**Hand-over note: body-powered finger prosthesis for a partial hand**

The customer is a small specialist maker of made-to-measure hand prostheses who sells through orthopaedic clinics. Their wearers have lost all four fingers through the palm but keep the thumb and a good wrist. They want fingers that close when the wrist bends toward the palm, with nothing to charge. This version carries a ring and a little finger, because wrists tire when four are driven. The index and middle places should still look like part of the hand. Expect 150 a year, each for a different hand. It is a middle-priced product.

The first hand, a right one:
- palm 78 mm across and 70 mm long from the wrist crease
- wrist 58 mm wide
- thumb root 23 x 27 mm
- fingers to match the other hand, knuckle to tip: ring 87 mm, little 75 mm

What it must do:
- Close fully within 55° of wrist travel, with some left for grip.
- Hold 250 g at each fingertip, and give 350 N mm at each knuckle through 90°, for no more than 5 N m of wrist effort.
- Survive a strong wearer's 6 N m, 30 N on a fingertip backward or sideways, and 200 N on the palm when rising from a chair.
- Weigh no more than 250 g.
- Be no wider than 95 mm at the wrist, to pass a coat sleeve, with fingers no wider than 17 mm.
- Follow 12 mm of change in the hand's girth at the heel.
- Work a touchscreen.

It is worn all day against the skin, sweated on and rinsed with soap. The wearer puts it on with the other hand alone. Clinics have small hand tools and no workshop: they must be able to reset the grip and renew whatever wears without sending it back. Plan on 50,000 closings between services.

The designer's answer:

**What the wrist can give**

The wrist is the motor, so I start with its budget: 55° of travel and 5 N m. A cord from a forearm cuff, over the back of the hand and round to the belly of each finger, pulls when the wrist bends. I estimate that a full fist takes 28 mm of cord. I want about 5 mm more, because 1 mm pre-stretched nylon gives roughly 12 N per mm and grip only comes from stretching it. That makes 33 mm over 0.96 rad, so the cord must pass about 34 mm from the pivot. An anchor only 25 mm up would draw 24 mm and never finish the fist.

I put the anchors 35 mm above the cuff's pivot. The open span of cord between cuff and hand then grows from 13 to 46 mm. The lever is 36 mm at the start and about 31 mm at the end.

At the knuckle the cord runs on a grooved sheave. Each finger is opened by an elastic of about 3 N on a 6.2 mm arm, so the cord has to make 350 + 19 = 369 N mm. The guides pass about 85% of the pull to the ring finger and 81% to the little one. With an 8 mm sheave that is 54 + 57 N, times 36 mm, or 4.0 N m at the wrist. A 6 mm sheave would need 5.3 N m and break the limit. The 250 g load asks less: 2.5 N x 79.5 mm = 199 N mm at the ring knuckle.

Each finger has its own cord. One cord shared over a balance would let one finger close further when the other is blocked, but it needs a moving pulley in the open span, and one break would lose both fingers. The price is that a finger stopped early soon stops the wrist too.

**A wrist that has no fixed centre**

A single hinge each side between cuff and socket is simplest. But if it sits 5 mm off the wearer's own centre, 55° slides the shell 4.6 mm over the skin. I use two pivots each side, joined by a plain link with 35 mm between holes. The rear pivot is worked by the wrist, and the front one follows its shifting centre. The links have no stops: they only keep cuff and socket apart against the cords' pull. Leaning on the palm therefore loads the wearer's own wrist.

Each pivot clamps a 4 mm nylon wall between a turned barrel's 10 mm head and a flanged bush. The link turns on the 4.4 mm bush with 0.2 mm of play each side, so tightening the M3 screw cannot lock it. Over the screw heads this is 85 mm wide.

**Getting the cord round the hand**

Round 105° of bends in bare nylon, at a friction of 0.25, only 63% of the pull would get through, so each cord runs in a 2 x 1.4 mm PTFE tube inside a 2.5 mm bore in the socket's roof, which is thickened by 2.5 mm there. Bends of about 80° and 105° at a friction of 0.1 pass 87% and 83%; the mouths take the rest. Both tube ends are flared onto bell mouths, so the cord crosses no sharp edge there as it swings. At the cuff it still does: it swings through about 40° over the corner where the slider's countersink meets its bore, which must be rounded.

On the cuff each cord is knotted into a square aluminium slider, drawn by an M3 screw through 8 mm at 0.5 mm a turn. A clinic resets the grip with a hex key. There are three sliders; one is spare.

**Fingers that wrap**

Three joints and one cord leave the finger to choose which bends first. I let knuckle and middle joint share the cord, so the finger wraps round what it meets, and tie the end joint to the middle one. A cord run on to the fingertip would leave the last joint to fold or straighten with the load. Instead a 1.2 mm stainless bar crosses from a pin above the middle joint to one below the end joint, and the two bend together.

Ring lengths are 35, 27 and 24.5 mm, little 27, 23.5 and 24.5 mm. The last phalanx is the same for both. Tongues 8.5 mm wide sit in 9 mm forks on 2.9 mm barrels, all within 15 mm.

Backward load goes into shoulders on the back of each joint. At the ring knuckle 30 N x 75 mm = 2.25 N m, which over 7.2 mm is 310 N on some 33 mm² of nylon, about 9 MPa.

Both knuckles turn on one 3.9 mm axle in a block 79 mm wide. Its index and middle places are shallow blind bays, so the hand keeps its full front.

**Holding on to hand and arm**

The socket must be stiff, since it carries the pivots, the cord bores and the finger block. A hand cannot get into a stiff closed shell that also grips its heel. Splitting the shell would cut through what has to stay rigid. So the shell stops short of the heel and a 1.2 mm liner goes on round it. A 14 mm dart and a slit free the liner's heel as a flap, and a silicone band draws it in over a button, with three holes 7 mm apart.

The cuff is an arch over the forearm with closed-cell foam under it and two 25 mm hook-and-loop straps. Each strap loops round a bar in the rail, 6 mm thick and 8 mm deep. The slot ends are rounded, because the rail bends most there.

**Making 150 different hands**

Every hand differs, so a mould for the socket would make one piece. Socket, liner, cuff, links, finger block and phalanges are powder-printed in PA12, with the pivot holes reamed. The fingers and cuff are printed on their sides, which puts the cuff's rails in the layers. Barrels, bushes, pins, axle and band screws are turned from stainless 303; the bars are laser cut from 304. The only mould is for the fingertip pads: one shape, 300 a year and one more for each spare finger, in carbon-filled silicone. The palm pad is cut from EPDM sheet. Screws, inserts, lock nut and PTFE tube are bought.

**Assembly and service**

The cuff takes its sliders, screws, keeper and barrels, then pad and straps. The fingers are built up and set in the block on the axle. The socket gets its PTFE tubes and barrels, then the block, held by two M3 screws from inside, then liner and band. Bushes and links join the halves. Cords and elastics are threaded and knotted last, from outside, so a clinic can renew them.

**Check against the brief**

- Fit: met for the hand. The liner is 79 mm across inside at the palm, 60 mm at the wrist and 74 mm long, and the thumb opening 25 x 30 mm. Missed at the cuff: it is 59 mm between rails, but the straps' loops leave only 56 mm for a 58 mm wrist. Each rail must move out by at least 1 mm.
- Finger lengths: met, 86.5 and 75 mm.
- Widths: met, 85 mm of 95 at the wrist, 15 mm of 17 at the fingers.
- Mass: about 215 g by estimate, inside 250 g; to be weighed.
- Fist within 55°: met by estimate, at about 45°.
- 250 g per fingertip and 350 N mm per knuckle: met by calculation, at 4.0 N m with the fingers straight. The cord's arm grows as they close. Friction is to be tested.
- 6 N m: to be tested. It puts 97 N on each cord at the end of travel if both fingers share it, but up to 194 N on one cord if only its finger is stopped. Cord, knots, slider and finger must be calculated for that. With rails 4 mm thick I estimate 44 MPa at the strap slots for 100 N on each cord, against 48 MPa for the nylon, and hard grips, often repeated, would crack it there. So the rails are 6 mm thick: 44 x 4/6 = 29 MPa. This is still the thinnest margin of strength that I have worked out, and repeated hard grips must prove it.
- 30 N on a fingertip: to be tested. Sideways, the 3.4 mm wall between the finger bays is the doubtful place, and I need its bending stress first.
- 200 N on the palm: to be tested.
- Girth: met, 14 mm against 12, if the hand is scanned at its fullest, since the band only draws in. PA12 is a stiff liner, though; each hole costs about 10 N of pull.
- Touchscreen: missed as drawn. The pads conduct, but they sit on nylon, insulated from the wearer, so a screen will hardly sense them. A conductive thread that a clinic can renew must join the ring finger's pad to the skin under the liner. Its way past three joints, where the back of the finger grows by over 20 mm in a fist, is still to be worked out, and its life there is to be tested.
- 50,000 closings and washing: to be tested. The bars run stainless on stainless and need fresh PTFE grease with each new cord; dry, they would gall.
- Skin and sweat: not shown. Stainless 303 pits readily in salty sweat, so the turned parts may have to be 316. Whatever touches the skin needs a grade proven for it.
- Putting on one-handed: to be tested with wearers.
- Clinic service: met for cords, elastics and grip setting. The fingertip pads are moulded on and the finger bars' pins are pressed in, so clinics get whole spare fingers, which change at the knuckle axle: met for those too, and for the foam and palm pads, which peel off, and the band and links, which unscrew. Missed for the PTFE tubes, which are flared hot, and for the straps, which are sewn on: those go back to the maker. The tubes need ends that fit cold, still to be worked out. The straps must fasten back on themselves with hook and loop. A longer lap would cover the hooks that the other strap closes on, so the lengths of both are still to be worked out from their pull, and then pull-tested.
- Cost: not costed. A middle price needs quotes for the printed and turned parts.

The model that follows still lacks the thread, the new straps, the cold-fitted tubes, the wider cuff and the rounded sliders. I hold back its release for all five.

design.py (build123d, millimetres) builds the pieces and their assembly, and ends with product, the parts list, where each made piece names the folder of its shop programs. Its other words: bodies: what moves as one, the first standing still; joins: how the copies of a body hold; joints: a tree, each at 0 in the pose drawn; flexible: thin and springy; stops: copies that meet at the end of a range; loops: pins that close a linkage; couples: gears, screws, belts and cables; cables: drawn only; order: each copy with the way it comes from, and how far; show: about six seconds of the product at work; stands: false if it is held, hung or bolted down; mounted: what a wall, door or bench holds; in_place: wound, tied or threaded where it sits; carries: the load of its use; yearly: how many are made in a year; spec: the ratings, loads, sizes and flows of such a product; tools: tool points with their payload. Part 1 of 2:

FILE: design.py
"""Body-powered partial-hand prosthesis: right hand, ring and little finger, closed by bending the wrist."""
import functools
import math
from bisect import bisect
from itertools import accumulate

from build123d import *


# ---- Pose. Cuff, link and hand each have X toward the elbow, Y away from the thumb and Z out of the back of the hand.
WRIST_Z = 76.5
CUFF_TILT, LINK_TILT, HAND_TILT, FINGER_LIFT = 18, 19, 17, 10
WRIST_STROKE = 55  # at the cuff's pivot: 45 make a fist, and the rest is grip
LINK_SWING = [-68, 103]  # the socket swings freely on the links until it meets the tensioners or the cuff
FINGER_BEND = 90  # knuckle and middle joint
LEAD_IN, GAP = 0.3, 0.3  # chamfer at bores; room between printed faces that move
DRIVER_SLOT_W, DRIVER_SLOT_DEEP = 1, 1  # in the band screws and the knuckle axle
REAM_STOCK = 0.01  # printed holes come out 0.1 to 0.2 small and are reamed; they are drawn a shade under the reamer
M3_PITCH = 0.5

# ---- Side links and their male/female pivots
LINK_L, LINK_W, LINK_T = 35, 13, 3.5
BOSS_R, WRIST_SEAT_Y, BOSS_Y = 8, 33, 37  # each screw clamps this wall between a barrel's head and a bush's flange
WRIST_BARREL_D, WRIST_HEAD_D, BARREL_HEAD_T = 5, 10, 1
WRIST_BARREL_L = BOSS_Y - WRIST_SEAT_Y - GAP
WRIST_BORE, BUSH_D, BUSH_BORE, FLANGE_T, END_PLAY = 4.5, 4.4, 3.2, 0.8, 0.2  # a link turns on the bush, with play on each side
LINK_Y = BOSS_Y + FLANGE_T + END_PLAY
WRIST_RECESS_D, WRIST_RECESS, WRIST_SCREW_L = 6.2, 0.8, 8  # takes an ISO 7380 M3 head
BUSH_L = LINK_Y + LINK_T - WRIST_RECESS + END_PLAY - BOSS_Y
FLANGE_ROOM_R = WRIST_HEAD_D / 2 + GAP
BLEND_TOP_R, BLEND_FOOT_R, BLEND_FOOT_Y, BLEND_R = 6.5, 9.5, 30.5, 11  # the socket's bosses flow out of its skin
WRIST_KNURL_L, FINGER_KNURL_L = 3, 2  # under each barrel's head: it holds the barrel while its screw is tightened

# ---- Cuff
RAIL_IN, RAIL_T, RAIL_LOW, RAIL_TOP = 29.5, 6, -7.5, 9
RAIL_OUT = RAIL_IN + RAIL_T
ARCH_FRONT, ARCH_REAR, CROWN_Z = 26.5, 55.5, 41.2
ARCH_SWEEP_R, ARCH_EDGE_R = 23.5, 1
RAIL_HEEL = [(49, RAIL_LOW, 8), (ARCH_REAR, 8, 25)]  # x, z, radius
ARCH_OUTSIDE = [(RAIL_OUT, RAIL_TOP - 1, 0), (31, 18, 14), (20.5, 30.5, 20), (15.5, CROWN_Z, 4)]  # y, z, radius at each corner
ARCH_EAVE_Z, ARCH_ROOF_Y, ARCH_ROOF_Z, ARCH_INSIDE_R = 12, 13.5, 30, 14
SLOT_FROM, SLOT_H = 9, 3
SLOT_ROOT_R, SLOT_ROOF_R = 2, 0.8  # the strap's bar flows into the rail at both ends
SLOT_POST = 1.5  # on the thumb side a post carries the bar just ahead of the strap, and keeps the strap back
SWELL_DEEP, SWELL_RAMP, SWELL_R, SWELL_EDGE_R = 2, 60, 4, 0.8  # each bar is that much deeper inside its strap's loop
FOAM_T, FOAM_W, FOAM_LEG = 3, 27, 10

# ---- Straps
STRAP_W, STRAP_T, STRAP_DROP, STRAP_CORNER = 25, 1.5, 86.7, 5
STRAP_NEAR_X, STRAP_FAR_X = 22, 15
STRAP_LOOP_R, STRAP_LOOP_Z = RAIL_T / 2, -SLOT_H / 2 - RAIL_T / 2
STRAP_RETURN, STRAP_SLANT, STRAP_BEND_R, STRAP_LAP = 5, 8, 4, 10

# ---- Tensioners
TENSIONER_W, TENSIONER_R, TENSIONER_PITCH, TENSIONER_Z, TENSIONER_X = 6, 0.5, 9.5, 35, 10.5
TENSIONER_TRAVEL, TENSIONER_OUT, TENSIONER_TAP_L, TENSIONER_DRILL_L = 8, 14, 15.5, 17.5  # M3
NOSE_BORE, NOSE_MOUTH_D, NOSE_WELL_X, NOSE_WELL_D, NOSE_WELL_DEEP = 1.6, 3, 4, 3.5, 3.8  # the cord and its knot
BAR_SCREW_L, BAR_SCREW_HEAD_D, BAR_SCREW_HEAD_H, BAR_SCREW_KEY = 16, 5.5, 3, 2.5  # ISO 4762 M3
THRUST_FRONT, THRUST_REAR = 47.5, 49.5  # the wall in the crown that the screws' heads bear on
KEEPER_W, KEEPER_H, KEEPER_T, KEEPER_PLAY, KEY_HOLE_D = 26, 8.5, 1.3, 0.2, 3.5
KEEPER_X = THRUST_REAR + BAR_SCREW_HEAD_H + KEEPER_PLAY
TENSIONER_L = THRUST_FRONT - TENSIONER_TRAVEL - TENSIONER_X
TENSIONER_YS = (-TENSIONER_PITCH, 0, TENSIONER_PITCH)

# ---- Socket. Its origin is on the links' front pivot.
SHELL_WALL, LINER_WALL, LINER_GAP, LIP_T, LIP_INSET = 2.5, 1.2, 0.1, 1.2, 1.4
# x, skew in x per y; thumb side, far side, palm, back; y of the back's ridge and of the ball of the thumb; z of the widest
# line on the thumb side and on the far side; hollow of the palm; fullness of the four quarters, from the thumb side over the back.
SOCKET_ROWS = [
    (-78, 0.1, -38.5, 41.5, -0.5, 23.5, -21, -24, 9, 8, 0, 4.5, 2.1, 5, 4),
    (-77, 0.1, -40.3, 43.2, -3, 24.8, -21, -27, 7.5, 8, 0.8, 4.5, 2.05, 4.6, 3.8),
    (-73, 0.09, -42, 44.2, -9.5, 25.4, -20, -30, 4.5, 8, 5.5, 4.1, 2.05, 3.2, 3.3),
    (-64, 0.05, -44, 44, -16.3, 26.4, -15, -29, 0, 6.5, 6.5, 3.4, 2, 2.3, 3),
    (-48, 0, -44.5, 42.5, -20.3, 28.3, -7, -25, -3.5, 4, 3.5, 2.8, 2.1, 2.1, 2.5),
    (-30, 0, -41, 39, -23.5, 29.8, -1, -20, -7.5, 2, 1, 2.5, 2.3, 2.1, 2.4),
    (-10, 0, -35.4, 34.7, -29, 30.1, 2, -16, -11, 0, 0, 2.3, 2.4, 2.2, 2.5),
    (10, 0, -34.6, 33.3, -36.5, 29.9, 2, -14, -15, -2, 0, 2.2, 2.4, 2.2, 2.8),
]
HOLLOW_Y, HOLLOW_W = -1, 20
SOCKET_RIM = SOCKET_ROWS[-1][0]
LINER_RIM = SOCKET_RIM + LINER_GAP + LIP_T
ROOM_END, ROOM_END_R, ROOM_ROOF = -64.5, 14, 2.5  # the roof is that much thicker where the sheaths run in it
THUMB_W, THUMB_H, THUMB_DEEP, THUMB_END_R = 25, 30, 26, 9
THUMB_AT, THUMB_YAW, THUMB_DIP, THUMB_ROLL = (-66.5, -41, 0.5), 33, 6, 45
COLLAR_WALL, COLLAR_DEEP, COLLAR_RIM, COLLAR_LEAN, COLLAR_R = 3, 40, 1, (8, 24), 1.2  # rolled rim round the thumb; toward the wrist it runs out in the shell
LINER_THUMB, LINER_THUMB_R = (-47.5, -17), 20  # x, y of the corner that the liner leaves to the thumb
HEEL_CUT = [(-12, -45), (-11, -25), (SOCKET_RIM + 3, -19), (SOCKET_RIM + 3, -45)]  # x, z: the shell leaves the heel to the liner
POCKET_PLAY, POCKET_LIP, POCKET_LIP_L = 0.25, 1.2, 5.5  # round the finger base
TUBE_D, CORD_BORE = 4.2, 2
NEAR_TUBE = [(9.8, -0.7, 31), (-29, -9.5, 30.8), (-64, -20.5, 27.6), (-72, -22, 23.5), (-76, -20.3, 20)]  # runs on blind to the index place, which is not fitted
FAR_TUBE = [(9.8, 9.5, 30.8), (-4, 9.5, 30.5), (-22, 9.5, 31.3), (-43, 9.5, 29)]
SHEATH_D, SHEATH_ID, SHEATH_BORE = 2, 1.4, 2.5  # PTFE tube, which bears bends of R13; the bore prints 2.3 to 2.4
BELL_L, BELL_PLAY, BELL_ARCS = 3.2, 0.02, [(10, 15), (1.2, 35)]  # radius, angle: both ends of a sheath are flared onto a bell mouth in the shell
TUBE_MOUTH_D, TUBE_MOUTH_L = 4.8, 7  # each tube swells a little round its bell mouth
# From throat to throat: each sheath leaves its tube downward, and runs to its finger in the shell's roof
SHEATH_WAYS = {"Ring": [(7.6, -1, 30.7), (-16, -4, 28), (-42.5, 3.5, 26.5)], "Little": [(7.6, 9.5, 30.7), *FAR_TUBE[1:3], (-40, 9.5, 26.5)]}
SHEATH_BEND, SHEATH_THROAT = {"Ring": (-63, 22.5), "Little": (-62.5, 18.2)}, {"Ring": (-67, 15.5), "Little": (-67, 12.5)}  # x, z behind each knuckle
SHELL_PORTS = [((-73, -23, 27), (-73, -23, 21)), ((-53, 2, 29), (-51, 5.4, 24.8)), ((-44, 9.5, 28.9), (-31, 9.5, 28.9))]  # the pocket drains, and the bores are blown clear
PALM_AT, PALM_PITCH, PALM_ROLL, PALM_YAW, PALM_R = (-59.5, 18, -9.5), 16, 4, 15, 100  # the palm pad is sunk flush here
PALM_L, PALM_SPAN, PALM_T, PALM_CORNER = 20, 34, 1.5, 5
BAND_AT, BAND_ROLL, BAND_PITCH, BAND_YAW, BAND_R = (-0.3, 21.1, -24.5), 28, 16, -6, 40  # the watch-style band lies across the heel
BAND_W, BAND_T, BAND_SPAN, BAND_END, BAND_STEP, BAND_HOLE_D = 18, 2, 28, 5.5, 7, 4
BAND_SCREW_PITCH, BAND_SEAT_W, BAND_SEAT_H = 8.5, 8, 5.5  # two screws hold its one end on a seat on the shell
BUTTON_NECK_D, BUTTON_HEAD_T, BUTTON_FOOT_D, BUTTON_FOOT_H = 3.9, 1.2, 11, 3.5  # its other end goes over a button on the liner
DART_W, DART_L, DART_END_D = 2 * BAND_STEP, 45, 5  # the gap in the liner that the band draws shut
FLAP_X, FLAP_ROOT_Y, FLAP_SLIT_W = -14.5, -22, 2.5  # a slit from there across the palm, under the shell's edge, frees the liner's heel
STUD_D, STUD_L, STUD_HEAD_D, STUD_HEAD_T, STUD_THREAD_L, RELIEF_D, RELIEF_L = 4, 2.2, 7, 1.8, 4, 2.3, 1  # M3 band screw
INSERT_D, INSERT_L = 4, 4  # M3 heat-set insert

# ---- Finger base
BASE_FRONT, BASE_REAR, BASE_LOW, BASE_HIGH, BASE_NEAR, BASE_FAR = -96.5, -70.5, 0.5, 22.8, -38, 41
BASE_BACK = [(10.5, BASE_HIGH, 8), (20, 18.3, 8), (BASE_FAR, 13.5, 4)]  # y, z, radius: the back falls toward the little finger
FINGER_PITCH, RING_Y, KNUCKLE_X, KNUCKLE_Z = 19, 10.6, -83.5, 7
BLIND_BAYS = [(-36.5, -22.5), (-17.5, -3)]  # from y, to y: index and middle places, not fitted
BAY_DEEP, BAY_FLOOR, BAY_ROOF, BAY_BAR_Z, BAY_BAR_D, BAY_COLLAR_D = 3, 1.2, 1.5, 8.5, 2.4, 3.6
BAY_HOLE_X, BAY_HOLE_ASIDE = -87.5, -4  # the unused cord ways start on the base's back
RIB_GROOVES, RIB_GROOVE_W, RIB_GROOVE_DEEP = (-20, 0, RING_Y + FINGER_PITCH / 2), 1, 1.2  # part the walls between the bays into two ribs each
BASE_SCREWS, BASE_SCREW_L = [(-8, 7), (RING_Y + FINGER_PITCH / 2, 7)], 10  # y, z
KNUCKLE_BORE, AXLE_D, AXLE_L, AXLE_THREAD_D, AXLE_THREAD_L, AXLE_RUN_OUT = 4, 3.9, 42, 3, 7, 1
AXLE_NUT_AF, AXLE_NUT_T, AXLE_NUT_Y = 5.5, 4, BASE_FAR - AXLE_L - 1.5  # ISO 10511 M3 lock nut, captive in a slot
ELASTIC_KNOT_X, ELASTIC_KNOT_ASIDE, ELASTIC_KNOT_Z, ELASTIC_WELL_D = -78.3, 3.2, {"Ring": 19, "Little": 14}, 3.6  # wells in the base's back

# ---- Fingers. Each phalanx has its origin on its rear pivot, X toward the tip and Y toward the thumb.
FINGERS = {"Ring": (RING_Y, 35, 27), "Little": (RING_Y + FINGER_PITCH, 27, 23.5)}  # y, proximal and middle length
PROXIMAL_W, MIDDLE_W, DISTAL_L, END_RISE = 15, 14, 24.5, 4.5
NECK_TO, BELLY_BACK = {"Ring": 12, "Little": 8}, 14  # a proximal phalanx's neck ends there, and its belly is full that far behind the middle joint
FORK_W, TONGUE_W = 9, 8.5
KNUCKLE_R, MIDDLE_R, END_R = 5.6, 5, 3.4  # the round heels that the elastic runs on
SHEAVE_R = 8  # the cord's arm at the knuckle
SHEAVE_W, SHEAVE_RIM, SHEAVE_GROOVE, SHEAVE_FROM, SHEAVE_TO = 4, 0.8, 1.4, 205, 345
PROXIMAL_NECK, MIDDLE_NECK, DISTAL_NECK = 5.4, 4.5, 5  # belly under the pivot; the closing stops
MIDDLE_CHEEK_R, END_CHEEK_R, MIDDLE_SEAM, END_SEAM = 7.2, 4.4, 3, 2
FINGER_BORE, FINGER_BARREL_D, FINGER_HEAD_D, FINGER_RECESS_D, FINGER_THREAD_L = 3, 2.9, 4.2, 4.6, 5
BARREL_SEAT_Y, SCREW_SEAT_Y = -6.5, 5.9  # takes an ISO 7045 M2 head
FINGER_DRILL_L = FINGER_THREAD_L + 1
FINGER_BARREL_L = SCREW_SEAT_Y - BARREL_SEAT_Y
BAR_T, BAR_WAIST, BAR_EYE_R, BAR_HOLE, HUB_R, LOBE_R = 1.2, 2, 2.1, 2.5, 2.35, 2.5  # coupling bar
PIN_D, PIN_LEAD, JOURNAL_D, JOURNAL_L, PIN_HEAD_D, PIN_HEAD_T = 2, 0.15, 2.45, 1.4, 3.4, 0.5  # headed shoulder pins, knurled in the nylon
SHOULDER_A_Y = GAP - FORK_W / 2  # the one pin's shoulder bears on the proximal phalanx's cheek, the other's on the distal phalanx's lobe
SHOULDER_B_Y = SHOULDER_A_Y + JOURNAL_L
BAR_Y = SHOULDER_A_Y + (JOURNAL_L + BAR_T) / 2
FLANK_Y = SHOULDER_B_Y + PIN_HEAD_T + GAP  # the middle phalanx's tongue shuts the first pin in
PIN_A_L, PIN_B_L, PIN_B_SEAT = 3.1, 5, 5.5
CRANK_A, CRANK_B = (4.8, 32), (5.4, -65)  # radius and angle of the bar's pins at the middle and the end joint
END_BEND = 80  # room for what the bar gives at a fully bent middle joint
CORD_D, CORD_Y, ELASTIC_D, ELASTIC_BORE, ELASTIC_Y, ELASTIC_KNUCKLE_Y = 1, 2.5, 1.2, 1.8, 0.5, -1.8
PROXIMAL_CORD_Z, MIDDLE_CORD_X, MIDDLE_CORD_Z, MIDDLE_CORD_BORE, CORD_GROOVE_W = -7.3, 14, -4.5, 1.5, 2.2
SADDLE_R, SADDLE_BACK, SADDLE_HOLLOW_R = 5, 12, 1.3  # the cord slides over a round saddle that bridges its groove, behind the middle joint
EYE_ARCS = [(2.5, 40)]  # the bell mouth of the cord's eye in the middle phalanx
CORD_KNOT_BACK, CORD_KNOT_W = 6.5, 3.2  # pocket for the cord's knot, behind the end joint
KNOT_X, KNOT_D = 9.5, 4  # knot well in the fingertip
PAD_X, PAD_Z, PAD_KEY_X, PAD_KEY_L, PAD_KEY_W, PAD_KEY_H, PAD_BAR_D, PAD_BAR_Z = 13, -1, 17.5, 7, 5.6, 3.6, 2, 0.2
# x, width, belly, back, corner radius
DISTAL_ROWS = [(-4, 13, -DISTAL_NECK, 5.7, 4), (3, 13, -DISTAL_NECK, 5.7, 4.4), (9.5, 12.5, -DISTAL_NECK, 5.2, 4.6), (14, 12, -6.4, 5.1, 5),
               (18.5, 11.2, -5.1, 5.3, 4.9), (21.8, 8.8, -3, 5, 3.8), (23.8, 5, -0.6, 3.8, 2.1), (DISTAL_L, 1.2, 1.1, 2.2, 0.5)]


def proximal_rows(finger):
    length = FINGERS[finger][1]
    return [(-6, PROXIMAL_W, -PROXIMAL_NECK, 8.5, 3), (1, PROXIMAL_W, -PROXIMAL_NECK, 8.5, 3), (NECK_TO[finger], PROXIMAL_W, -PROXIMAL_NECK, 7.6, 4.2),
            (length - BELLY_BACK, PROXIMAL_W, -9.4, 7.6, 4.6), (length - 5, PROXIMAL_W, -10.2, 7.8, 4.6), (length + 7, PROXIMAL_W, -10.2, 8, 4.6)]


def middle_rows(length):
    return [(-6, MIDDLE_W, -MIDDLE_NECK, 7.8, 3.6), (1, MIDDLE_W, -MIDDLE_NECK, 7.9, 3.6), (10.5, MIDDLE_W, -MIDDLE_NECK, 8.8, 4),
            (16, MIDDLE_W, -7.3, 9.2, 4.2), (length - 2, MIDDLE_W, -6.5, 9.9, 4.2), (length + 5, MIDDLE_W, -6.2, 10, 4.2)]


# ---- Frames
CUFF = Pos(0, 0, WRIST_Z) * Rot(0, -CUFF_TILT, 0)
LINK = Pos(0, 0, WRIST_Z) * Rot(0, LINK_TILT, 0)
HAND = LINK * Pos(-LINK_L, 0, 0) * Rot(0, HAND_TILT - LINK_TILT, 0)
THUMB = Pos(THUMB_AT) * Rot(0, 0, -THUMB_YAW) * Rot(90 + THUMB_DIP, 0, 0)  # in the hand; Z along the thumb
BAND = Pos(BAND_AT) * Rot(0, BAND_PITCH, 0) * Rot(180 + BAND_ROLL, 0, 0) * Rot(0, 0, BAND_YAW)  # in the hand; Z out of the palm
PALM = Pos(PALM_AT) * Rot(0, PALM_PITCH, 0) * Rot(180 + PALM_ROLL, 0, 0) * Rot(0, 0, PALM_YAW)  # in the hand; Z out of the palm
TO_FAR, TO_NEAR, TO_REAR = Rot(-90, 0, 0), Rot(90, 0, 0), Rot(0, 90, 0)  # turn Z that way
SIDES = (Rot(0, 0, 0), Rot(0, 0, 180))  # +Y outward on the far side, on the thumb side


def knuckle(finger):
    """A finger's frame in the hand."""
    return Pos(KNUCKLE_X, FINGERS[finger][0], KNUCKLE_Z) * Rot(0, FINGER_LIFT, 0) * Rot(0, 0, 180)


def phalanges(finger):
    """Where the proximal, middle and distal phalanx stand."""
    _, first, second = FINGERS[finger]
    root = HAND * knuckle(finger)
    return root, root * Pos(first, 0, 0), root * Pos(first + second, 0, END_RISE)


def turned(point, angle):
    c, s = math.cos(math.radians(angle)), math.sin(math.radians(angle))
    return point[0] * c - point[1] * s, point[0] * s + point[1] * c


def at(frame, *point):
    return (frame * Pos(*point)).position


PIN_A, PIN_B = turned((CRANK_A[0], 0), CRANK_A[1]), turned((CRANK_B[0], 0), CRANK_B[1])


def bar_line(finger):
    """Length and slope of the coupling bar between its pins."""
    run, rise = FINGERS[finger][2] + PIN_B[0] - PIN_A[0], END_RISE + PIN_B[1] - PIN_A[1]
    return math.hypot(run, rise), math.degrees(math.atan2(rise, run))


# ---- Sculpted bodies
def eased(rows, count, sizes):
    """Rows at even steps, on curves through the given ones that never overshoot. sizes: the columns that are lengths."""
    steps = [math.hypot(b[0] - a[0], max(abs(b[i] - a[i]) for i in sizes)) for a, b in zip(rows, rows[1:])]
    rates = [[(v - u) / h for u, v in zip(a, b)] for a, b, h in zip(rows, rows[1:], steps)]
    slopes = [rates[0], *([2 * p * q / (p + q) if p * q > 0 else 0 for p, q in zip(a, b)] for a, b in zip(rates, rates[1:])), rates[-1]]
    run, out = [0, *accumulate(steps)], []
    for i in range(count):
        k = min(bisect(run, s := run[-1] * i / (count - 1)), len(steps)) - 1
        t, h = (s - run[k]) / steps[k], steps[k]
        out.append([(1 + 2 * t) * (1 - t) ** 2 * a + t * (1 - t) ** 2 * h * p + t * t * (3 - 2 * t) * b + t * t * (t - 1) * h * q
                    for a, b, p, q in zip(rows[k], rows[k + 1], slopes[k], slopes[k + 1])])
    return out


def finger_body(rows):
    """A phalanx before its joints are cut: rounded sections lofted along X."""
    with BuildPart() as body:
        for x, width, belly, back, corner in eased(rows, 20, (1, 2, 3)):
            with BuildSketch(Plane.YZ.offset(x)):
                with Locations((0, (belly + back) / 2)):
                    RectangleRounded(width, back - belly, min(corner, 0.48 * (back - belly)))
        loft()
    return body.part


def hand_section(row, count=32):
    """A section of the hand: four quarters of superellipses, each as full as its row says."""
    x, skew, near, far, palm, back, ridge, keel, near_z, far_z, hollow, *full = row
    quarters = [(keel, far_z, far, palm, full[2], -1), (ridge, far_z, far, back, full[1], 1), (ridge, near_z, near, back, full[0], -1), (keel, near_z, near, palm, full[3], 1)]
    fine = []
    for y0, z0, y1, z1, n, way in quarters:
        for k in range(60):
            c, s = turned((1, 0), 1.5 * k if way > 0 else 90 - 1.5 * k)
            r = (abs(c) ** n + abs(s) ** n) ** (-1 / n)
            y = y0 + (y1 - y0) * c * r
            dent = hollow * s * r * math.exp(-((y - HOLLOW_Y) / HOLLOW_W) ** 2) * (z1 < z0)
            fine.append(Vector(x + skew * y, y, z0 + (z1 - z0) * s * r + dent))
    fine.append(fine[0])
    run = [0, *accumulate((b - a).length for a, b in zip(fine, fine[1:]))]
    spots = [(bisect(run, s := run[-1] * k / count) - 1, s) for k in range(count)]
    points = [fine[i] + (fine[i + 1] - fine[i]) * ((s - run[i]) / (run[i + 1] - run[i])) for i, s in spots]
    return Wire([Edge.make_spline(points, periodic=True, parameters=list(range(count + 1)))])


def hand_body(rows):
    return Solid.make_loft([hand_section(row) for row in eased(rows, 24, (2, 3, 4, 5))])


def inset(row, x, depth, roof=0):
    """That row moved to x, square to X, and drawn in all round; its back by roof more."""
    return (x, 0, row[2] + depth, row[3] - depth, row[4] + depth, row[5] - depth - roof, *row[6:])


@functools.cache
def hand_room(depth, to):
    """The hand's shape that far under the shell's skin, round at the stump's end and open at x = to."""
    radius, end, rounding = ROOM_END_R - depth, ROOM_END + depth - SHELL_WALL, [turned((1, 0), a) for a in (35, 55, 80)]
    nose = [inset(SOCKET_ROWS[3], end + radius * (rounding[0][0] - c), depth + radius * (1 - s), ROOM_ROOF) for c, s in rounding]
    middle = [inset(row, row[0], depth, roof) for row, roof in zip(SOCKET_ROWS[4:-1], (ROOM_ROOF, ROOM_ROOF, ROOM_ROOF / 2))]
    return hand_body([*nose, *middle, inset(SOCKET_ROWS[-1], to, depth)])


def route(points):
    """Straights through the points, joined by arcs as wide as there is room for."""
    p, edges = [Vector(q) for q in points], []
    start = p[0]
    for k in range(1, len(p) - 1):
        back, on = p[k - 1] - p[k], p[k + 1] - p[k]
        reach = min(back.length * (0.9 if k == 1 else 0.47), on.length * (0.9 if k == len(p) - 2 else 0.47))
        a, b = p[k] + back.normalized() * reach, p[k] + on.normalized() * reach
        edges += [Edge.make_line(start, a), Edge.make_tangent_arc(a, -back, b)]
        start = b
    return [*edges, Edge.make_line(start, p[-1])]


def pipe(points, d, over=0):
    """A round rod along that route, run on straight by over at both ends."""
    edges = route(points)
    if over:
        first, *between, last = edges
        edges = [Edge.make_line(first @ 0 - (first % 0) * over, first @ 1), *between, Edge.make_line(last @ 0, last @ 1 + (last % 1) * over)]
    return Solid.sweep(Face(Wire.make_circle(d / 2, Plane(edges[0] @ 0, z_dir=edges[0] % 0))), Wire(edges))


def rod(a, b, d):
    a, b = Vector(a), Vector(b)
    return Solid.make_cylinder(d / 2, (b - a).length, Plane(a, z_dir=b - a))


def bell(d, arcs, over=0):
    """A trumpet that opens a bore on tangent arcs, so that no edge saws the cord. Its rim is on z = 0 and faces +Z; it runs on straight by over."""
    angles = [math.radians(a) for a in accumulate((angle for _, angle in arcs), initial=0)]
    throat = (d / 2, -sum(radius * (math.sin(b) - math.sin(a)) for (radius, _), a, b in zip(arcs, angles, angles[1:])))
    with BuildPart() as trumpet:
        with BuildSketch(Plane.XZ):
            with BuildLine():
                side = Line((d / 2, throat[1] - GAP), throat)
                for radius, angle in arcs:
                    side = JernArc(side @ 1, side % 1, radius, -angle)
                rim = side @ 1
                Polyline(rim, *([(rim.X, over)] if over else []), (0, over), (0, throat[1] - GAP), (d / 2, throat[1] - GAP))
            make_face()
        revolve(axis=Axis.Z)
    return trumpet.part


def rounded_outline(corners):
    """A closed outline through (x, y, radius)."""
    with BuildSketch() as outline:
        with BuildLine():
            Polyline([c[:2] for c in corners], close=True)
        make_face()
        for x, y, radius in corners:
            if radius:
                fillet(outline.vertices().sort_by_distance((x, y, 0))[0], radius)
    return outline.sketch


def side_plane(y):
    """X and Z as a sketch's axes at that y; it extrudes toward -Y."""
    return Plane.XZ.offset(-y)


def bore(d, y0, y1, x=0, z=0):
    """A pivot hole along Y with a lead-in at both mouths."""
    r, lead = (d - REAM_STOCK) / 2, LEAD_IN
    with BuildPart() as hole:
        with BuildSketch(Plane.XY.offset(z)):
            with Locations((x, 0)):
                Polygon((0, y0), (r + lead, y0), (r, y0 + lead), (r, y1 - lead), (r + lead, y1), (0, y1), align=None)
        revolve(axis=Axis((x, 0, z), (0, 1, 0)))
    return hole.part


# ---- Fingers
def fork_pivot(x, z):
    """The barrel's seats through both cheeks, with recesses for the two heads."""
    return [bore(FINGER_BARREL_D, BARREL_SEAT_Y, SCREW_SEAT_Y + LEAD_IN, x, z),
            *(rod((x, y, z), (x, math.copysign(PROXIMAL_W, y), z), FINGER_RECESS_D) for y in (BARREL_SEAT_Y, SCREW_SEAT_Y))]


def heel_cut(radius):
    """All that lies behind the pivot but a round heel; the shoulder left above it is the stop at straight."""
    with BuildSketch() as cut:
        Rectangle(20, 30, align=(Align.MAX, Align.CENTER))
        Circle(radius, mode=Mode.SUBTRACT)
    return cut.sketch


def cheek_room(radius, seam):
    """What a tongue gives up on each side for the fork's cheeks."""
    with BuildSketch() as room:
        with Locations((seam + GAP, 0)):
            Rectangle(20, 30, align=(Align.MAX, Align.CENTER))
        Circle(radius + GAP)
    return room.sketch


def elastic_points(finger):
    """The return elastic's way through each phalanx: entry, a point between, and exit."""
    _, first, second = FINGERS[finger]
    knuckle_z, middle_z, end_z = (r + ELASTIC_D / 2 for r in (KNUCKLE_R, MIDDLE_R, END_R))
    return ([(0, ELASTIC_KNUCKLE_Y, knuckle_z), (first / 2, (ELASTIC_KNUCKLE_Y + ELASTIC_Y) / 2, middle_z - 0.4), (first, ELASTIC_Y, middle_z)],
            [(0, ELASTIC_Y, middle_z), (second - 5, ELASTIC_Y, END_RISE + end_z - 1), (second, ELASTIC_Y, END_RISE + end_z - 0.4)],
            [(0, ELASTIC_Y, end_z - 0.4), (5, ELASTIC_Y, end_z - 1.6), (KNOT_X, 0, 0)])


def channel(points, d, over=1.5):
    """A bore through the points that runs out past both ends."""
    p = [Vector(q) for q in points]
    return pipe([p[0] + (p[0] - p[1]).normalized() * over, *p[1:-1], p[-1] + (p[-1] - p[-2]).normalized() * over], d)


def saddle_crest(finger):
    """Where the cord passes over the saddle in the proximal phalanx."""
    return FINGERS[finger][1] - SADDLE_BACK, CORD_Y, PROXIMAL_CORD_Z


def cord_groove(finger):
    """Open along the belly of the proximal phalanx, but for the saddle, whose hollow face the cord slides on."""
    x, y, z = saddle_crest(finger)
    axis = Axis((x, y, z - CORD_D / 2 - SADDLE_R), (0, 1, 0))
    with BuildPart() as groove:
        with Locations((0, y, -PROXIMAL_NECK - 0.1)):
            Box(FINGERS[finger][1], CORD_GROOVE_W, 6, align=(Align.MIN, Align.CENTER, Align.MAX))
        with BuildSketch(Plane.XY.shift_origin((x, y, 0)).offset(axis.position.Z)):
            Rectangle(SADDLE_R + SADDLE_HOLLOW_R, 2 * CORD_GROOVE_W, align=(Align.MIN, Align.CENTER))
            with Locations((SADDLE_R + SADDLE_HOLLOW_R, 0)):
                Circle(SADDLE_HOLLOW_R, mode=Mode.SUBTRACT)
        revolve(axis=axis, mode=Mode.SUBTRACT)
    return groove.part


def cord_eye(finger):
    """Entry of the cord in the middle phalanx, and the wall that its knot bears on."""
    return [(x, CORD_Y, MIDDLE_CORD_Z) for x in (MIDDLE_CORD_X, FINGERS[finger][2] - CORD_KNOT_BACK)]


def sheave():
    """A grooved quadrant under the knuckle."""
    with BuildPart() as quadrant:
        with BuildSketch(Plane(Pos(0, CORD_Y, 0) * Rot(0, -SHEAVE_FROM, 0))):
            Rectangle(SHEAVE_R + SHEAVE_RIM, SHEAVE_W, align=(Align.MIN, Align.CENTER))
            with Locations((SHEAVE_R - CORD_D / 2 + SHEAVE_GROOVE, 0)):
                SlotOverall(2 * SHEAVE_GROOVE, SHEAVE_GROOVE, mode=Mode.SUBTRACT)
        revolve(axis=Axis((0, 0, 0), (0, -1, 0)), revolution_arc=SHEAVE_TO - SHEAVE_FROM)
    return quadrant.part


def make_proximal(finger):
    length = FINGERS[finger][1]
    pin_x = length + PIN_A[0]
    with BuildPart() as part:
        add(finger_body(proximal_rows(finger)))
        with BuildSketch(Plane.XZ):  # knuckle heel, and the fork's round cheeks
            add(heel_cut(KNUCKLE_R))
            with BuildSketch(mode=Mode.PRIVATE) as nose:
                Polygon((MIDDLE_SEAM, 12), (MIDDLE_SEAM, 0), (-MIDDLE_NECK, 0), (-MIDDLE_NECK, -12), (12, -12), (12, 12), align=None)
                Circle(MIDDLE_CHEEK_R, mode=Mode.SUBTRACT)
            with Locations((length, 0)):
                add(nose.sketch)
        extrude(amount=PROXIMAL_W, both=True, mode=Mode.SUBTRACT)
        with BuildSketch(Plane.XZ):  # the fork: its upper wall stops the joint at straight, its lower wall when closed
            with Locations((length, 0)):
                Polygon((0, 12), (0, 0), (-MIDDLE_NECK, 0), (-MIDDLE_NECK, -12), (12, -12), (12, 12), align=None)
                Circle(MIDDLE_R + GAP)
        extrude(amount=FORK_W / 2, both=True, mode=Mode.SUBTRACT)
        add(rod((length, -FORK_W / 2, 0), (length, FLANK_Y - (FORK_W - TONGUE_W) / 2, 0), 2 * HUB_R))  # keeps the tongue central, beside the bar
        add(rod((pin_x, -FORK_W / 2, PIN_A[1]), (pin_x, SHOULDER_A_Y, PIN_A[1]), 2 * BAR_EYE_R))  # seat of the pin's shoulder
        add(cord_groove(finger), mode=Mode.SUBTRACT)
        add(sheave())
        add(channel(elastic_points(finger)[0], ELASTIC_BORE), mode=Mode.SUBTRACT)
        add([bore(KNUCKLE_BORE, -PROXIMAL_W / 2, PROXIMAL_W / 2), *fork_pivot(length, 0)], mode=Mode.SUBTRACT)
        add(rod((pin_x, -PROXIMAL_W, PIN_A[1]), (pin_x, 0, PIN_A[1]), PIN_D - REAM_STOCK), mode=Mode.SUBTRACT)
    return part.part


def make_middle(finger):
    length, eye = FINGERS[finger][2], cord_eye(finger)
    stop = [turned((x, -DISTAL_NECK), -END_BEND) for x in (1.5, 15)]
    lobe_room, head_room = CRANK_B[0] + LOBE_R + GAP, PIN_HEAD_D / 2 + GAP
    with BuildPart() as part:
        add(finger_body(middle_rows(length)))
        with BuildSketch(Plane.XZ):
            add(heel_cut(MIDDLE_R))
            with BuildSketch(mode=Mode.PRIVATE) as nose:
                Polygon((END_SEAM, 12), (END_SEAM, 0), (0, 0), *stop, (12, -16), (12, 12), align=None)
                Circle(END_CHEEK_R, mode=Mode.SUBTRACT)
            with Locations((length, END_RISE)):
                add(nose.sketch)
        extrude(amount=MIDDLE_W, both=True, mode=Mode.SUBTRACT)
        for y in (-TONGUE_W / 2, TONGUE_W / 2 + 5):  # the tongue
            with BuildSketch(side_plane(y)):
                add(cheek_room(MIDDLE_CHEEK_R, MIDDLE_SEAM))
            extrude(amount=5, mode=Mode.SUBTRACT)
        with BuildSketch(Plane.XZ):  # the fork
            with Locations((length, END_RISE)):
                Circle(lobe_room)
                Rectangle(20, 12, align=(Align.CENTER, Align.MIN), mode=Mode.SUBTRACT)
                Circle(END_R + GAP)
                Rectangle(12, 24, align=(Align.MIN, Align.CENTER))
        extrude(amount=FORK_W / 2, both=True, mode=Mode.SUBTRACT)
        with BuildSketch(side_plane(FLANK_Y)):  # the bar's passage
            Polygon((-8, 10), (-8, -8), (MIDDLE_SEAM + 1, -8), (MIDDLE_SEAM + 1, -1.5), (length, -3.5), (length, END_RISE), (8, 5.6), (MIDDLE_SEAM + 1, 6.4), (MIDDLE_SEAM + 1, 10), align=None)
        extrude(amount=FORK_W / 2 + FLANK_Y, mode=Mode.SUBTRACT)
        with BuildSketch(side_plane(-FORK_W / 2)):  # the second pin's head runs in a track in the cheek, which keeps it in
            with Locations((length, END_RISE)):
                Circle(CRANK_B[0] + head_room)
                Circle(CRANK_B[0] - head_room, mode=Mode.SUBTRACT)
                Rectangle(20, 12, align=(Align.CENTER, Align.MIN), mode=Mode.SUBTRACT)
        extrude(amount=PIN_HEAD_T + GAP, mode=Mode.SUBTRACT)
        with BuildSketch(side_plane(-FORK_W / 2)):  # and is pressed in through a notch
            with Locations((length + PIN_B[0], END_RISE + PIN_B[1])):
                Circle(head_room - 0.1)
        extrude(amount=MIDDLE_W, mode=Mode.SUBTRACT)
        with Locations((MIDDLE_CORD_X, CORD_Y, MIDDLE_CORD_Z + CORD_BORE / 2)):  # open groove up to the cord's eye
            Box(MIDDLE_CORD_X - 3, CORD_GROOVE_W, 6, align=(Align.MAX, Align.CENTER, Align.MAX), mode=Mode.SUBTRACT)
        with Locations((eye[1][0], CORD_Y, MIDDLE_CORD_Z + CORD_KNOT_W / 2)):  # the knot's pocket
            Box(CORD_KNOT_BACK, CORD_KNOT_W, 6, align=(Align.MIN, Align.CENTER, Align.MAX), mode=Mode.SUBTRACT)
        add([channel(eye, MIDDLE_CORD_BORE, 1), Plane(eye[0], z_dir=(-1, 0, 0)) * bell(MIDDLE_CORD_BORE, EYE_ARCS, 1)], mode=Mode.SUBTRACT)
        add(channel(elastic_points(finger)[1], ELASTIC_BORE), mode=Mode.SUBTRACT)
        add([bore(FINGER_BORE, FLANK_Y, TONGUE_W / 2), *fork_pivot(length, END_RISE)], mode=Mode.SUBTRACT)
    return part.part


def pad_room():
    """What the fingertip pad takes of the fingertip. It fills a pocket and closes round a cross bar in it, so it cannot come off whole."""
    with BuildPart() as room:
        with BuildSketch(Plane.XY.offset(PAD_Z)):
            with Locations((PAD_KEY_X, 0)):
                RectangleRounded(PAD_KEY_L, PAD_KEY_W, 1.5)
        extrude(amount=PAD_KEY_H)
        add(rod((PAD_KEY_X, -PAD_KEY_W, PAD_BAR_Z), (PAD_KEY_X, PAD_KEY_W, PAD_BAR_Z), PAD_BAR_D), mode=Mode.SUBTRACT)
        with Locations((PAD_X, 0, PAD_Z)):
            Box(DISTAL_L, 2 * MIDDLE_W, 10, align=(Align.MIN, Align.CENTER, Align.MAX))
    return room.part


def make_distal():
    with BuildPart() as part:
        add(finger_body(DISTAL_ROWS))
        with BuildSketch(Plane.XZ):
            add(heel_cut(END_R))
        extrude(amount=MIDDLE_W, both=True, mode=Mode.SUBTRACT)
        add(pad_room(), mode=Mode.SUBTRACT)
        add(rod((PIN_B[0], SHOULDER_B_Y, PIN_B[1]), (PIN_B[0], TONGUE_W / 2, PIN_B[1]), 2 * LOBE_R))  # lobe for the bar's pin
        for y in (-TONGUE_W / 2, TONGUE_W / 2 + 5):
            with BuildSketch(side_plane(y)):
                add(cheek_room(END_CHEEK_R, END_SEAM))
            extrude(amount=5, mode=Mode.SUBTRACT)
        with BuildSketch(side_plane(SHOULDER_B_Y)):  # room for the bar; a hub stays to keep the tongue central
            Polygon((-8, -10), (PIN_B[0] + LOBE_R + GAP, -10), (PIN_B[0] + LOBE_R + GAP, -2), (HUB_R / 2, 0), (-8, 0), align=None)
            Circle(HUB_R, mode=Mode.SUBTRACT)
        extrude(amount=5, mode=Mode.SUBTRACT)
        add(rod((KNOT_X, 0, -8), (KNOT_X, 0, 1.5), KNOT_D), mode=Mode.SUBTRACT)
        add(channel(elastic_points("Ring")[2], ELASTIC_BORE, 0.5), mode=Mode.SUBTRACT)
        add(bore(FINGER_BORE, -TONGUE_W / 2, TONGUE_W / 2), mode=Mode.SUBTRACT)
        add(rod((PIN_B[0], SHOULDER_B_Y - 1, PIN_B[1]), (PIN_B[0], SHOULDER_B_Y + PIN_B_SEAT, PIN_B[1]), PIN_D - REAM_STOCK), mode=Mode.SUBTRACT)
    return part.part


def make_pad():
    with BuildPart() as part:
        add(finger_body(DISTAL_ROWS))
        add(pad_room(), mode=Mode.INTERSECT)
    return part.part


def make_bar(finger):
    """Crosses from above the middle joint to below the end joint, so that the two bend together."""
    length = bar_line(finger)[0]
    with BuildPart() as part:
        with BuildSketch():
            Rectangle(length, BAR_WAIST, align=(Align.MIN, Align.CENTER))
            with Locations((0, 0), (length, 0)):
                Circle(BAR_EYE_R)
                Circle(BAR_HOLE / 2, mode=Mode.SUBTRACT)
        extrude(amount=BAR_T)
    return part.part


def barrel(d, length, head_d, thread_d, thread_l):
    """Female half of a male/female fastener: head under z = 0, barrel along +Z."""
    with BuildPart() as part:
        with BuildSketch(Plane.XZ):
            Polygon((0, -BARREL_HEAD_T), (head_d / 2 - 0.2, -BARREL_HEAD_T), (head_d / 2, 0.2 - BARREL_HEAD_T), (head_d / 2, 0), (d / 2, 0),
                    (d / 2, length - 0.4), (d / 2 - 0.15, length), (0, length), align=None)
        revolve(axis=Axis.Z)
        with Locations((0, 0, length)):
            Hole(thread_d / 2, thread_l)
    return part.part


def make_finger_barrel():
    with BuildPart() as part:
        add(barrel(FINGER_BARREL_D, FINGER_BARREL_L, FINGER_HEAD_D, 2, FINGER_THREAD_L))
        with BuildSketch(Plane.XZ):  # the tap drill goes further
            floor = FINGER_BARREL_L - FINGER_DRILL_L
            Polygon((0, floor - 0.48), (0.8, floor), (0.8, FINGER_BARREL_L), (0, FINGER_BARREL_L), align=None)
        revolve(axis=Axis.Z, mode=Mode.SUBTRACT)
    return part.part


def make_wrist_barrel():
    return barrel(WRIST_BARREL_D, WRIST_BARREL_L, WRIST_HEAD_D, 3, WRIST_BARREL_L + BARREL_HEAD_T)


def make_bush():
    """Flange on z = 0. The screw tightens on its end, so the link stays free."""
    with BuildPart() as part:
        with BuildSketch(Plane.XZ):
            Polygon((0, 0), (WRIST_HEAD_D / 2, 0), (WRIST_HEAD_D / 2, FLANGE_T), (BUSH_D / 2, FLANGE_T), (BUSH_D / 2, BUSH_L - 0.1), (BUSH_D / 2 - 0.1, BUSH_L), (0, BUSH_L), align=None)
        revolve(axis=Axis.Z)
        Hole(BUSH_BORE / 2)
    return part.part


def make_bar_pin(length):
    """Pressed in up to its shoulder, on z = 0; the bar turns between that and the head."""
    top = -JOURNAL_L - PIN_HEAD_T
    with BuildPart() as part:
        with BuildSketch(Plane.XZ):
            Polygon((0, top), (PIN_HEAD_D / 2, top), (PIN_HEAD_D / 2, -JOURNAL_L), (JOURNAL_D / 2, -JOURNAL_L), (JOURNAL_D / 2, 0),
                    (PIN_D / 2, 0), (PIN_D / 2, length - PIN_LEAD), (PIN_D / 2 - PIN_LEAD, length), (0, length), align=None)
        revolve(axis=Axis.Z)
    return part.part


def make_axle():
    """Knuckle axle, of cold-drawn bar: slotted end on z = 0, threaded tip along +Z."""
    with BuildPart() as part:
        with BuildSketch(Plane.XZ):
            r, tip, end = AXLE_D / 2, AXLE_THREAD_D / 2, AXLE_L + AXLE_THREAD_L
            Polygon((0, 0), (r - 0.2, 0), (r, 0.2), (r, AXLE_L + tip - r), (tip, AXLE_L), (tip, end - 0.3), (tip - 0.3, end), (0, end), align=None)
        revolve(axis=Axis.Z)
        Box(2 * AXLE_D, DRIVER_SLOT_W, 2 * DRIVER_SLOT_DEEP, mode=Mode.SUBTRACT)
    return part.part


# ---- Finger base
def base_outline(room=0):
    corners = [(BASE_NEAR, BASE_LOW, 2), (BASE_NEAR, BASE_HIGH, 3), *BASE_BACK, (BASE_FAR, BASE_LOW, 3)]
    with BuildSketch() as outline:
        add(rounded_outline(corners[::-1]))
        if room:
            offset(amount=room)
    return outline.sketch


def base_blank(room=0):
    """The base's outside, grown by room, with a lead-in at the end that goes into the socket and a scoop for the thumb."""
    with BuildPart() as blank:
        with BuildSketch(Plane.YZ.offset(BASE_FRONT)):
            add(base_outline(room))
        extrude(amount=BASE_REAR - BASE_FRONT)
        fillet(blank.faces().sort_by(Axis.X)[0].edges(), 1)
        chamfer(blank.faces().sort_by(Axis.X)[-1].edges(), 1.5)
        add(thumb_way(COLLAR_WALL - 0.5 - room, COLLAR_DEEP), mode=Mode.SUBTRACT)
    return blank.part


def thumb_way(wall=0, deep=THUMB_DEEP):
    """The oval that the wearer's thumb comes out through, grown by wall."""
    with BuildPart() as way:
        with BuildSketch(Plane(THUMB).offset(-deep)):
            Ellipse(THUMB_W / 2 + wall, THUMB_H / 2 + wall, rotation=THUMB_ROLL)
        extrude(amount=deep + 25)
        fillet(way.faces().sort_by(Axis(THUMB))[0].edges(), THUMB_END_R)
    return way.part


def thumb_collar():
    rim = Plane(THUMB * Pos(0, 0, COLLAR_RIM) * Rot(*COLLAR_LEAN, 0))
    with BuildPart() as collar:
        add(thumb_way(COLLAR_WALL, COLLAR_DEEP))
        add(thumb_way(), mode=Mode.SUBTRACT)
        split(bisect_by=rim, keep=Keep.BOTTOM)
        fillet(collar.faces().filter_by(rim)[0].edges(), COLLAR_R)
    return collar.part


def sheath_way(finger):
    """From the throat of a tube's mouth at the wrist to the one behind the knuckle."""
    y = FINGERS[finger][0] - CORD_Y
    return [*SHEATH_WAYS[finger], *((x, y, z) for x, z in (SHEATH_BEND[finger], SHEATH_THROAT[finger]))]


def sheath_ends(finger):
    """The rim of each bell mouth, with Z pointing out of it."""
    points = [Vector(p) for p in sheath_way(finger)]
    return [Plane(end, z_dir=end - before).offset(BELL_L) for end, before in (points[:2], points[:-3:-1])]


def sheave_room(finger):
    """What base and socket give up for a sheave as it turns, and for its cord as that swings from straight to closed."""
    frame, half = knuckle(finger), CORD_BORE / 2 + GAP
    mouth_x, _, mouth_z = at(frame.inverse(), *sheath_ends(finger)[1].offset(1).origin)
    closed_x, closed_z = turned(saddle_crest(finger)[::2], -FINGER_BEND)
    start = SHEAVE_FROM - FINGER_BEND - 3
    with BuildPart() as room:
        with BuildSketch(Plane(frame * Pos(0, CORD_Y, 0) * Rot(0, -start, 0))):
            Rectangle(SHEAVE_R + SHEAVE_RIM + GAP, SHEAVE_W + 2 * GAP, align=(Align.MIN, Align.CENTER))
        revolve(axis=Axis(frame.position, (0, 1, 0)), revolution_arc=SHEAVE_TO - start)
        with BuildSketch(Plane(frame * Pos(0, CORD_Y, 0) * TO_NEAR)):
            Polygon((mouth_x + half, mouth_z), (mouth_x - half, mouth_z), (closed_x - 5 * half, closed_z), (2 * half, closed_z), align=None)
        extrude(amount=half, both=True)
    return room.part

def cord_run(finger):
    """A free way through the base for the taut cord, from its sheath's mouth to the sheave"""
    frame, half = knuckle(finger), CORD_BORE / 2 + GAP
    mouth_x, _, mouth_z = at(frame.inverse(), *sheath_ends(finger)[1].origin)
    mouth, groove = Vector(mouth_x, mouth_z), Vector(turned((SHEAVE_R, 0), SHEAVE_FROM))
    with BuildPart() as room:
        with BuildSketch(Plane(frame * Pos(0, CORD_Y, 0) * TO_NEAR)):
            SlotCenterPoint((mouth + groove) / 2, groove, 2 * half)
        extrude(amount=half, both=True)
    return room.part


def elastic_anchor(finger):
    """From the top of the knuckle's heel to the knot, which is reached from the back of the hand."""
    height = KNUCKLE_R + ELASTIC_D / 2
    return [at(knuckle(finger), 0, ELASTIC_KNUCKLE_Y, height), at(knuckle(finger), -3.2, 0.4 - ELASTIC_KNOT_ASIDE, height),
            Vector(ELASTIC_KNOT_X, FINGERS[finger][0] + ELASTIC_KNOT_ASIDE, ELASTIC_KNOT_Z[finger])]


def make_base():
    with BuildPart() as part:
        add(base_blank())
        for y0, y1 in BLIND_BAYS:
            middle, low, high = (y0 + y1) / 2, BASE_LOW + BAY_FLOOR, BASE_HIGH - BAY_ROOF
            with BuildSketch(Plane.YZ.offset(BASE_FRONT)):
                with Locations((middle, (low + high) / 2)):
                    RectangleRounded(y1 - y0, high - low, 1)
            extrude(amount=BAY_DEEP, mode=Mode.SUBTRACT)
            bar_x = BASE_FRONT + BAY_DEEP - 1
            add([rod((bar_x, y0 - 0.5, BAY_BAR_Z), (bar_x, y1 + 0.5, BAY_BAR_Z), BAY_BAR_D), rod((bar_x, middle, BAY_BAR_Z), (bar_x, y1 + 0.5, BAY_BAR_Z), BAY_COLLAR_D)])
            add(pipe([(BAY_HOLE_X, middle + BAY_HOLE_ASIDE, BASE_HIGH + 1), (BAY_HOLE_X, middle + BAY_HOLE_ASIDE, 13), (BAY_HOLE_X - 1.5, middle, 5),
                      (BASE_FRONT + BAY_DEEP - 0.8, middle, low + 1.5)], CORD_BORE), mode=Mode.SUBTRACT)
        with Locations(*((BASE_FRONT, y, 0) for y in RIB_GROOVES)):
            Box(2 * RIB_GROOVE_DEEP, RIB_GROOVE_W, 3 * BASE_HIGH, mode=Mode.SUBTRACT)
        for finger, roof in (("Ring", 8.8), ("Little", 15)):  # open bays: the lip stops the finger at straight, the back wall when closed
            with BuildSketch(Plane(knuckle(finger) * Rot(90, 0, 0))):
                Polygon((0, roof), (0, 0), (-PROXIMAL_NECK, 0), (-PROXIMAL_NECK, -14), (16, -14), (16, roof - 1.1), align=None)
                Circle(KNUCKLE_R + GAP)
            extrude(amount=PROXIMAL_W / 2 + GAP, both=True, mode=Mode.SUBTRACT)
            anchor = elastic_anchor(finger)
            add([channel(anchor, ELASTIC_BORE, 0.5), rod(anchor[-1] - Vector(0, 0, 1.5), anchor[-1] + Vector(0, 0, 6), ELASTIC_WELL_D)], mode=Mode.SUBTRACT)
            add([sheave_room(finger), cord_run(finger)], mode=Mode.SUBTRACT)
        add(bore(KNUCKLE_BORE, AXLE_NUT_Y - 1, BASE_FAR, KNUCKLE_X, KNUCKLE_Z), mode=Mode.SUBTRACT)
        add(rod((KNUCKLE_X, AXLE_NUT_Y - 1, KNUCKLE_Z), (KNUCKLE_X, AXLE_NUT_Y - AXLE_THREAD_L + 0.5, KNUCKLE_Z), AXLE_THREAD_D + 0.4), mode=Mode.SUBTRACT)
        with BuildSketch(side_plane(AXLE_NUT_Y + 0.15)):  # the axle's nut goes in from the palm side
            with Locations((KNUCKLE_X, KNUCKLE_Z)):
                RegularPolygon(AXLE_NUT_AF / 2 + 0.15, 6, major_radius=False, rotation=30)
                Rectangle(AXLE_NUT_AF + 0.3, KNUCKLE_Z, align=(Align.CENTER, Align.MAX))
        extrude(amount=AXLE_NUT_T + 0.3, mode=Mode.SUBTRACT)
        for y, z in BASE_SCREWS:
            add(rod((BASE_REAR, y, z), (BASE_REAR - INSERT_L - 0.8, y, z), INSERT_D), mode=Mode.SUBTRACT)
    return part.part


# ---- Socket
def socket_bosses():
    """Both bosses of the links' front pivot, blended into the shell's skin."""
    top = LINK_Y - GAP
    with BuildPart() as bosses:
        with BuildSketch():
            with BuildLine():
                blend = RadiusArc((BLEND_TOP_R, top), (BLEND_FOOT_R, BLEND_FOOT_Y), -BLEND_R)
                Polyline(blend @ 1, (BLEND_FOOT_R, 0), (0, 0), (0, top), blend @ 0)
            make_face()
            mirror(about=Plane.XZ)
        revolve(axis=Axis.Y)
    return bosses.part


def wrist_seats():
    """Seats for a pair of wrist barrels and bushes."""
    return [rod((0, -WRIST_SEAT_Y, 0), (0, WRIST_SEAT_Y, 0), WRIST_HEAD_D + 0.4),
            *(bore(WRIST_BARREL_D, y0, y1) for y0, y1 in ((WRIST_SEAT_Y, BOSS_Y), (-BOSS_Y, -WRIST_SEAT_Y))),
            *(rod((0, side * BOSS_Y, 0), (0, side * LINK_Y, 0), 2 * FLANGE_ROOM_R) for side in (1, -1))]


def pocket_lip():
    """A bead round the base's pocket, along the shell's slanted nose."""
    x, skew = SOCKET_ROWS[0][:2]
    nose = Plane((x - GAP, 0, 0), z_dir=(1, -skew, 0))
    with BuildPart() as lip:
        with BuildSketch(Plane.YZ.offset(BASE_FRONT)):
            add(base_outline(POCKET_PLAY + POCKET_LIP))
        extrude(amount=ROOM_END + POCKET_LIP_L - BASE_FRONT)
        split(bisect_by=nose)
        split(bisect_by=nose.offset(POCKET_LIP_L), keep=Keep.BOTTOM)
        fillet([edge for end in lip.faces().filter_by(nose) for edge in end.edges()], POCKET_LIP / 2)
    return lip.part


def heel_opening():
    with BuildPart() as opening:
        with BuildSketch(Plane.XZ):
            add(rounded_outline([(*p, 6 * (k == 1)) for k, p in enumerate(HEEL_CUT)][::-1]))
        extrude(amount=50, both=True)
    return opening.part


def on_band(along):
    """A place on the band's seat, that far along the band's middle layer."""
    return Pos(0, 0, -BAND_R) * Rot(-math.degrees(along / (BAND_R + BAND_T / 2)), 0, 0) * Pos(0, 0, BAND_R)


BAND_SEAT, BUTTON = (BAND * on_band(along) for along in (-BAND_SPAN / 2, BAND_SPAN / 2))  # in the hand; Z out of the palm
BAND_SCREWS = [BAND_SEAT * Pos(side * BAND_SCREW_PITCH / 2, 0, 0) for side in (-1, 1)]


def under_band():
    return rod(at(BAND, -BAND_W, 0, -BAND_R - 0.02), at(BAND, BAND_W, 0, -BAND_R - 0.02), 2 * BAND_R)


def band_seat():
    """A pad for the band screws' inserts; its top has the band's curve."""
    with BuildPart() as seat:
        with BuildSketch(Plane(BAND_SEAT)):
            SlotCenterToCenter(BAND_SCREW_PITCH, BAND_SEAT_W)
        extrude(amount=-BAND_SEAT_H)
        add(under_band(), mode=Mode.INTERSECT)
    return seat.part


def button():
    """A mushroom on a pad, which spreads the band's pull into the liner's thin wall."""
    with BuildPart() as stud:
        with Locations(BUTTON):
            Cylinder(BUTTON_FOOT_D / 2, BUTTON_FOOT_H, align=(Align.CENTER, Align.CENTER, Align.MAX))
        add(under_band(), mode=Mode.INTERSECT)
        with BuildSketch(Plane(BUTTON * TO_NEAR)) as half:
            Polygon((0, -1), (BUTTON_NECK_D / 2, -1), (BUTTON_NECK_D / 2, STUD_L), (STUD_HEAD_D / 2, STUD_L),
                    (STUD_HEAD_D / 2, STUD_L + BUTTON_HEAD_T), (0, STUD_L + BUTTON_HEAD_T), align=None)
            fillet(half.vertices().sort_by_distance((STUD_HEAD_D, STUD_HEAD_D, 0))[0], 0.9)
        revolve(axis=Axis(BUTTON))
    return stud.part


def dart():
    """A wedge and a slit out of the liner's palm. They free the heel as a flap, which gives way to the hand going in and is then drawn round it."""
    with BuildPart() as wedge:
        with BuildSketch(Plane(BAND).offset(6)):
            with Locations((-DART_L, 0)):
                Circle(DART_END_D / 2)
            Polygon((-DART_L, DART_END_D / 2), (-DART_L, -DART_END_D / 2), (-BAND_W / 2, -DART_W / 2), (BAND_W, -DART_W / 2), (BAND_W, DART_W / 2), (-BAND_W / 2, DART_W / 2), align=None)
        extrude(amount=-20)
        with BuildSketch(Plane.XY.offset(-12)):
            SlotCenterPoint((FLAP_X, (FLAP_ROOT_Y + BAND_AT[1]) / 2), (FLAP_X, FLAP_ROOT_Y), FLAP_SLIT_W)
        extrude(amount=-25)
    return wedge.part


def button_way():
    """Under the band the shell stands back to the dart's edge, cut square, so that the button can follow the band to its last hole"""
    with BuildPart() as notch:
        with BuildSketch(Plane(BAND).offset(6)):
            with Locations((-BAND_W / 2, -DART_W / 2)):
                RectangleRounded(2 * BAND_W, BAND_SPAN, BAND_CORNER, align=Align.MIN)
        extrude(amount=-20)
    return notch.part


PALM_ARC = math.degrees(PALM_SPAN / (PALM_R + PALM_T / 2))
PALM_EDGE = Pos(0, 0, -PALM_R) * Rot(-PALM_ARC / 2, 0, 0) * Pos(0, 0, PALM_R)


def palm_seat(side):
    """What lies under (Mode.INTERSECT) or over (Mode.SUBTRACT) the even, slightly arched face that the palm pad is stuck to."""
    with BuildPart() as seat:
        with BuildSketch():
            RectangleRounded(PALM_L + 2 * GAP, PALM_SPAN + 2 * GAP, PALM_CORNER + GAP)
        extrude(amount=5, both=True)
        add(rod((-PALM_L, 0, -PALM_R), (PALM_L, 0, -PALM_R), 2 * PALM_R), mode=side)
    return seat.part


def make_outer_socket():
    with BuildPart() as part:
        add(hand_body(SOCKET_ROWS))
        add(pocket_lip())
        add(thumb_way(COLLAR_WALL / 2, THUMB_DEEP - 1), mode=Mode.SUBTRACT)
        add(thumb_collar())
        for tube in (NEAR_TUBE, FAR_TUBE):
            add(pipe(tube, TUBE_D))
        for finger in FINGERS:  # a web under each tube, where its sheath sinks into the shell, and the wall round its bell mouth
            add(pipe(sheath_way(finger), TUBE_D - 0.2))
            with Locations(sheath_ends(finger)[0]):
                Cone(TUBE_D / 2 - 0.3, TUBE_MOUTH_D / 2, TUBE_MOUTH_L, align=(Align.CENTER, Align.CENTER, Align.MAX))
        add(socket_bosses())
        add(PALM * palm_seat(Mode.INTERSECT))
        add(PALM * palm_seat(Mode.SUBTRACT), mode=Mode.SUBTRACT)
        add(band_seat())
        add(hand_room(SHELL_WALL, LINER_RIM), mode=Mode.SUBTRACT)
        add(base_blank(POCKET_PLAY), mode=Mode.SUBTRACT)
        add(heel_opening(), mode=Mode.SUBTRACT)
        add(button_way(), mode=Mode.SUBTRACT)
        add([rod(at(screw, 0, 0, 1), at(screw, 0, 0, -8), INSERT_D) for screw in BAND_SCREWS], mode=Mode.SUBTRACT)
        for finger in FINGERS:
            add(pipe(sheath_way(finger), SHEATH_BORE, BELL_L), mode=Mode.SUBTRACT)
            for end, room in zip(sheath_ends(finger), (1, 5)):
                add(end * bell(SHEATH_D + 2 * BELL_PLAY, BELL_ARCS, room), mode=Mode.SUBTRACT)
            add(sheave_room(finger), mode=Mode.SUBTRACT)
        add([rod(*port, CORD_BORE) for port in SHELL_PORTS], mode=Mode.SUBTRACT)
        add(wrist_seats(), mode=Mode.SUBTRACT)
        with Locations(*(Pos(ROOM_END, y, z) * TO_REAR for y, z in BASE_SCREWS)):
            CounterSinkHole(1.7, 3.36, ROOM_END - BASE_REAR + 1, 90)
    return part.part


def make_palm_pad():
    """Self-adhesive rubber sheet, which the fingers press their load on; it takes the curve of its seat."""
    with BuildPart() as part:
        with BuildSketch(Plane(PALM_EDGE * Rot(90, 0, 0))):
            Rectangle(PALM_L, PALM_T, align=(Align.CENTER, Align.MIN))
        revolve(axis=Axis((0, 0, -PALM_R), (1, 0, 0)), revolution_arc=PALM_ARC)
        fillet(part.edges().sort_by(SortBy.LENGTH)[:4], PALM_CORNER)
    return part.part


def make_sheath(finger):
    """PTFE tube, drawn through its bore on a thread and flared hot onto both bell mouths."""
    with BuildPart() as part:
        for d, mode in ((SHEATH_D, Mode.ADD), (SHEATH_ID, Mode.SUBTRACT)):
            add([pipe(sheath_way(finger), d), *(end * bell(d, BELL_ARCS) for end in sheath_ends(finger))], mode=mode)
    return part.part
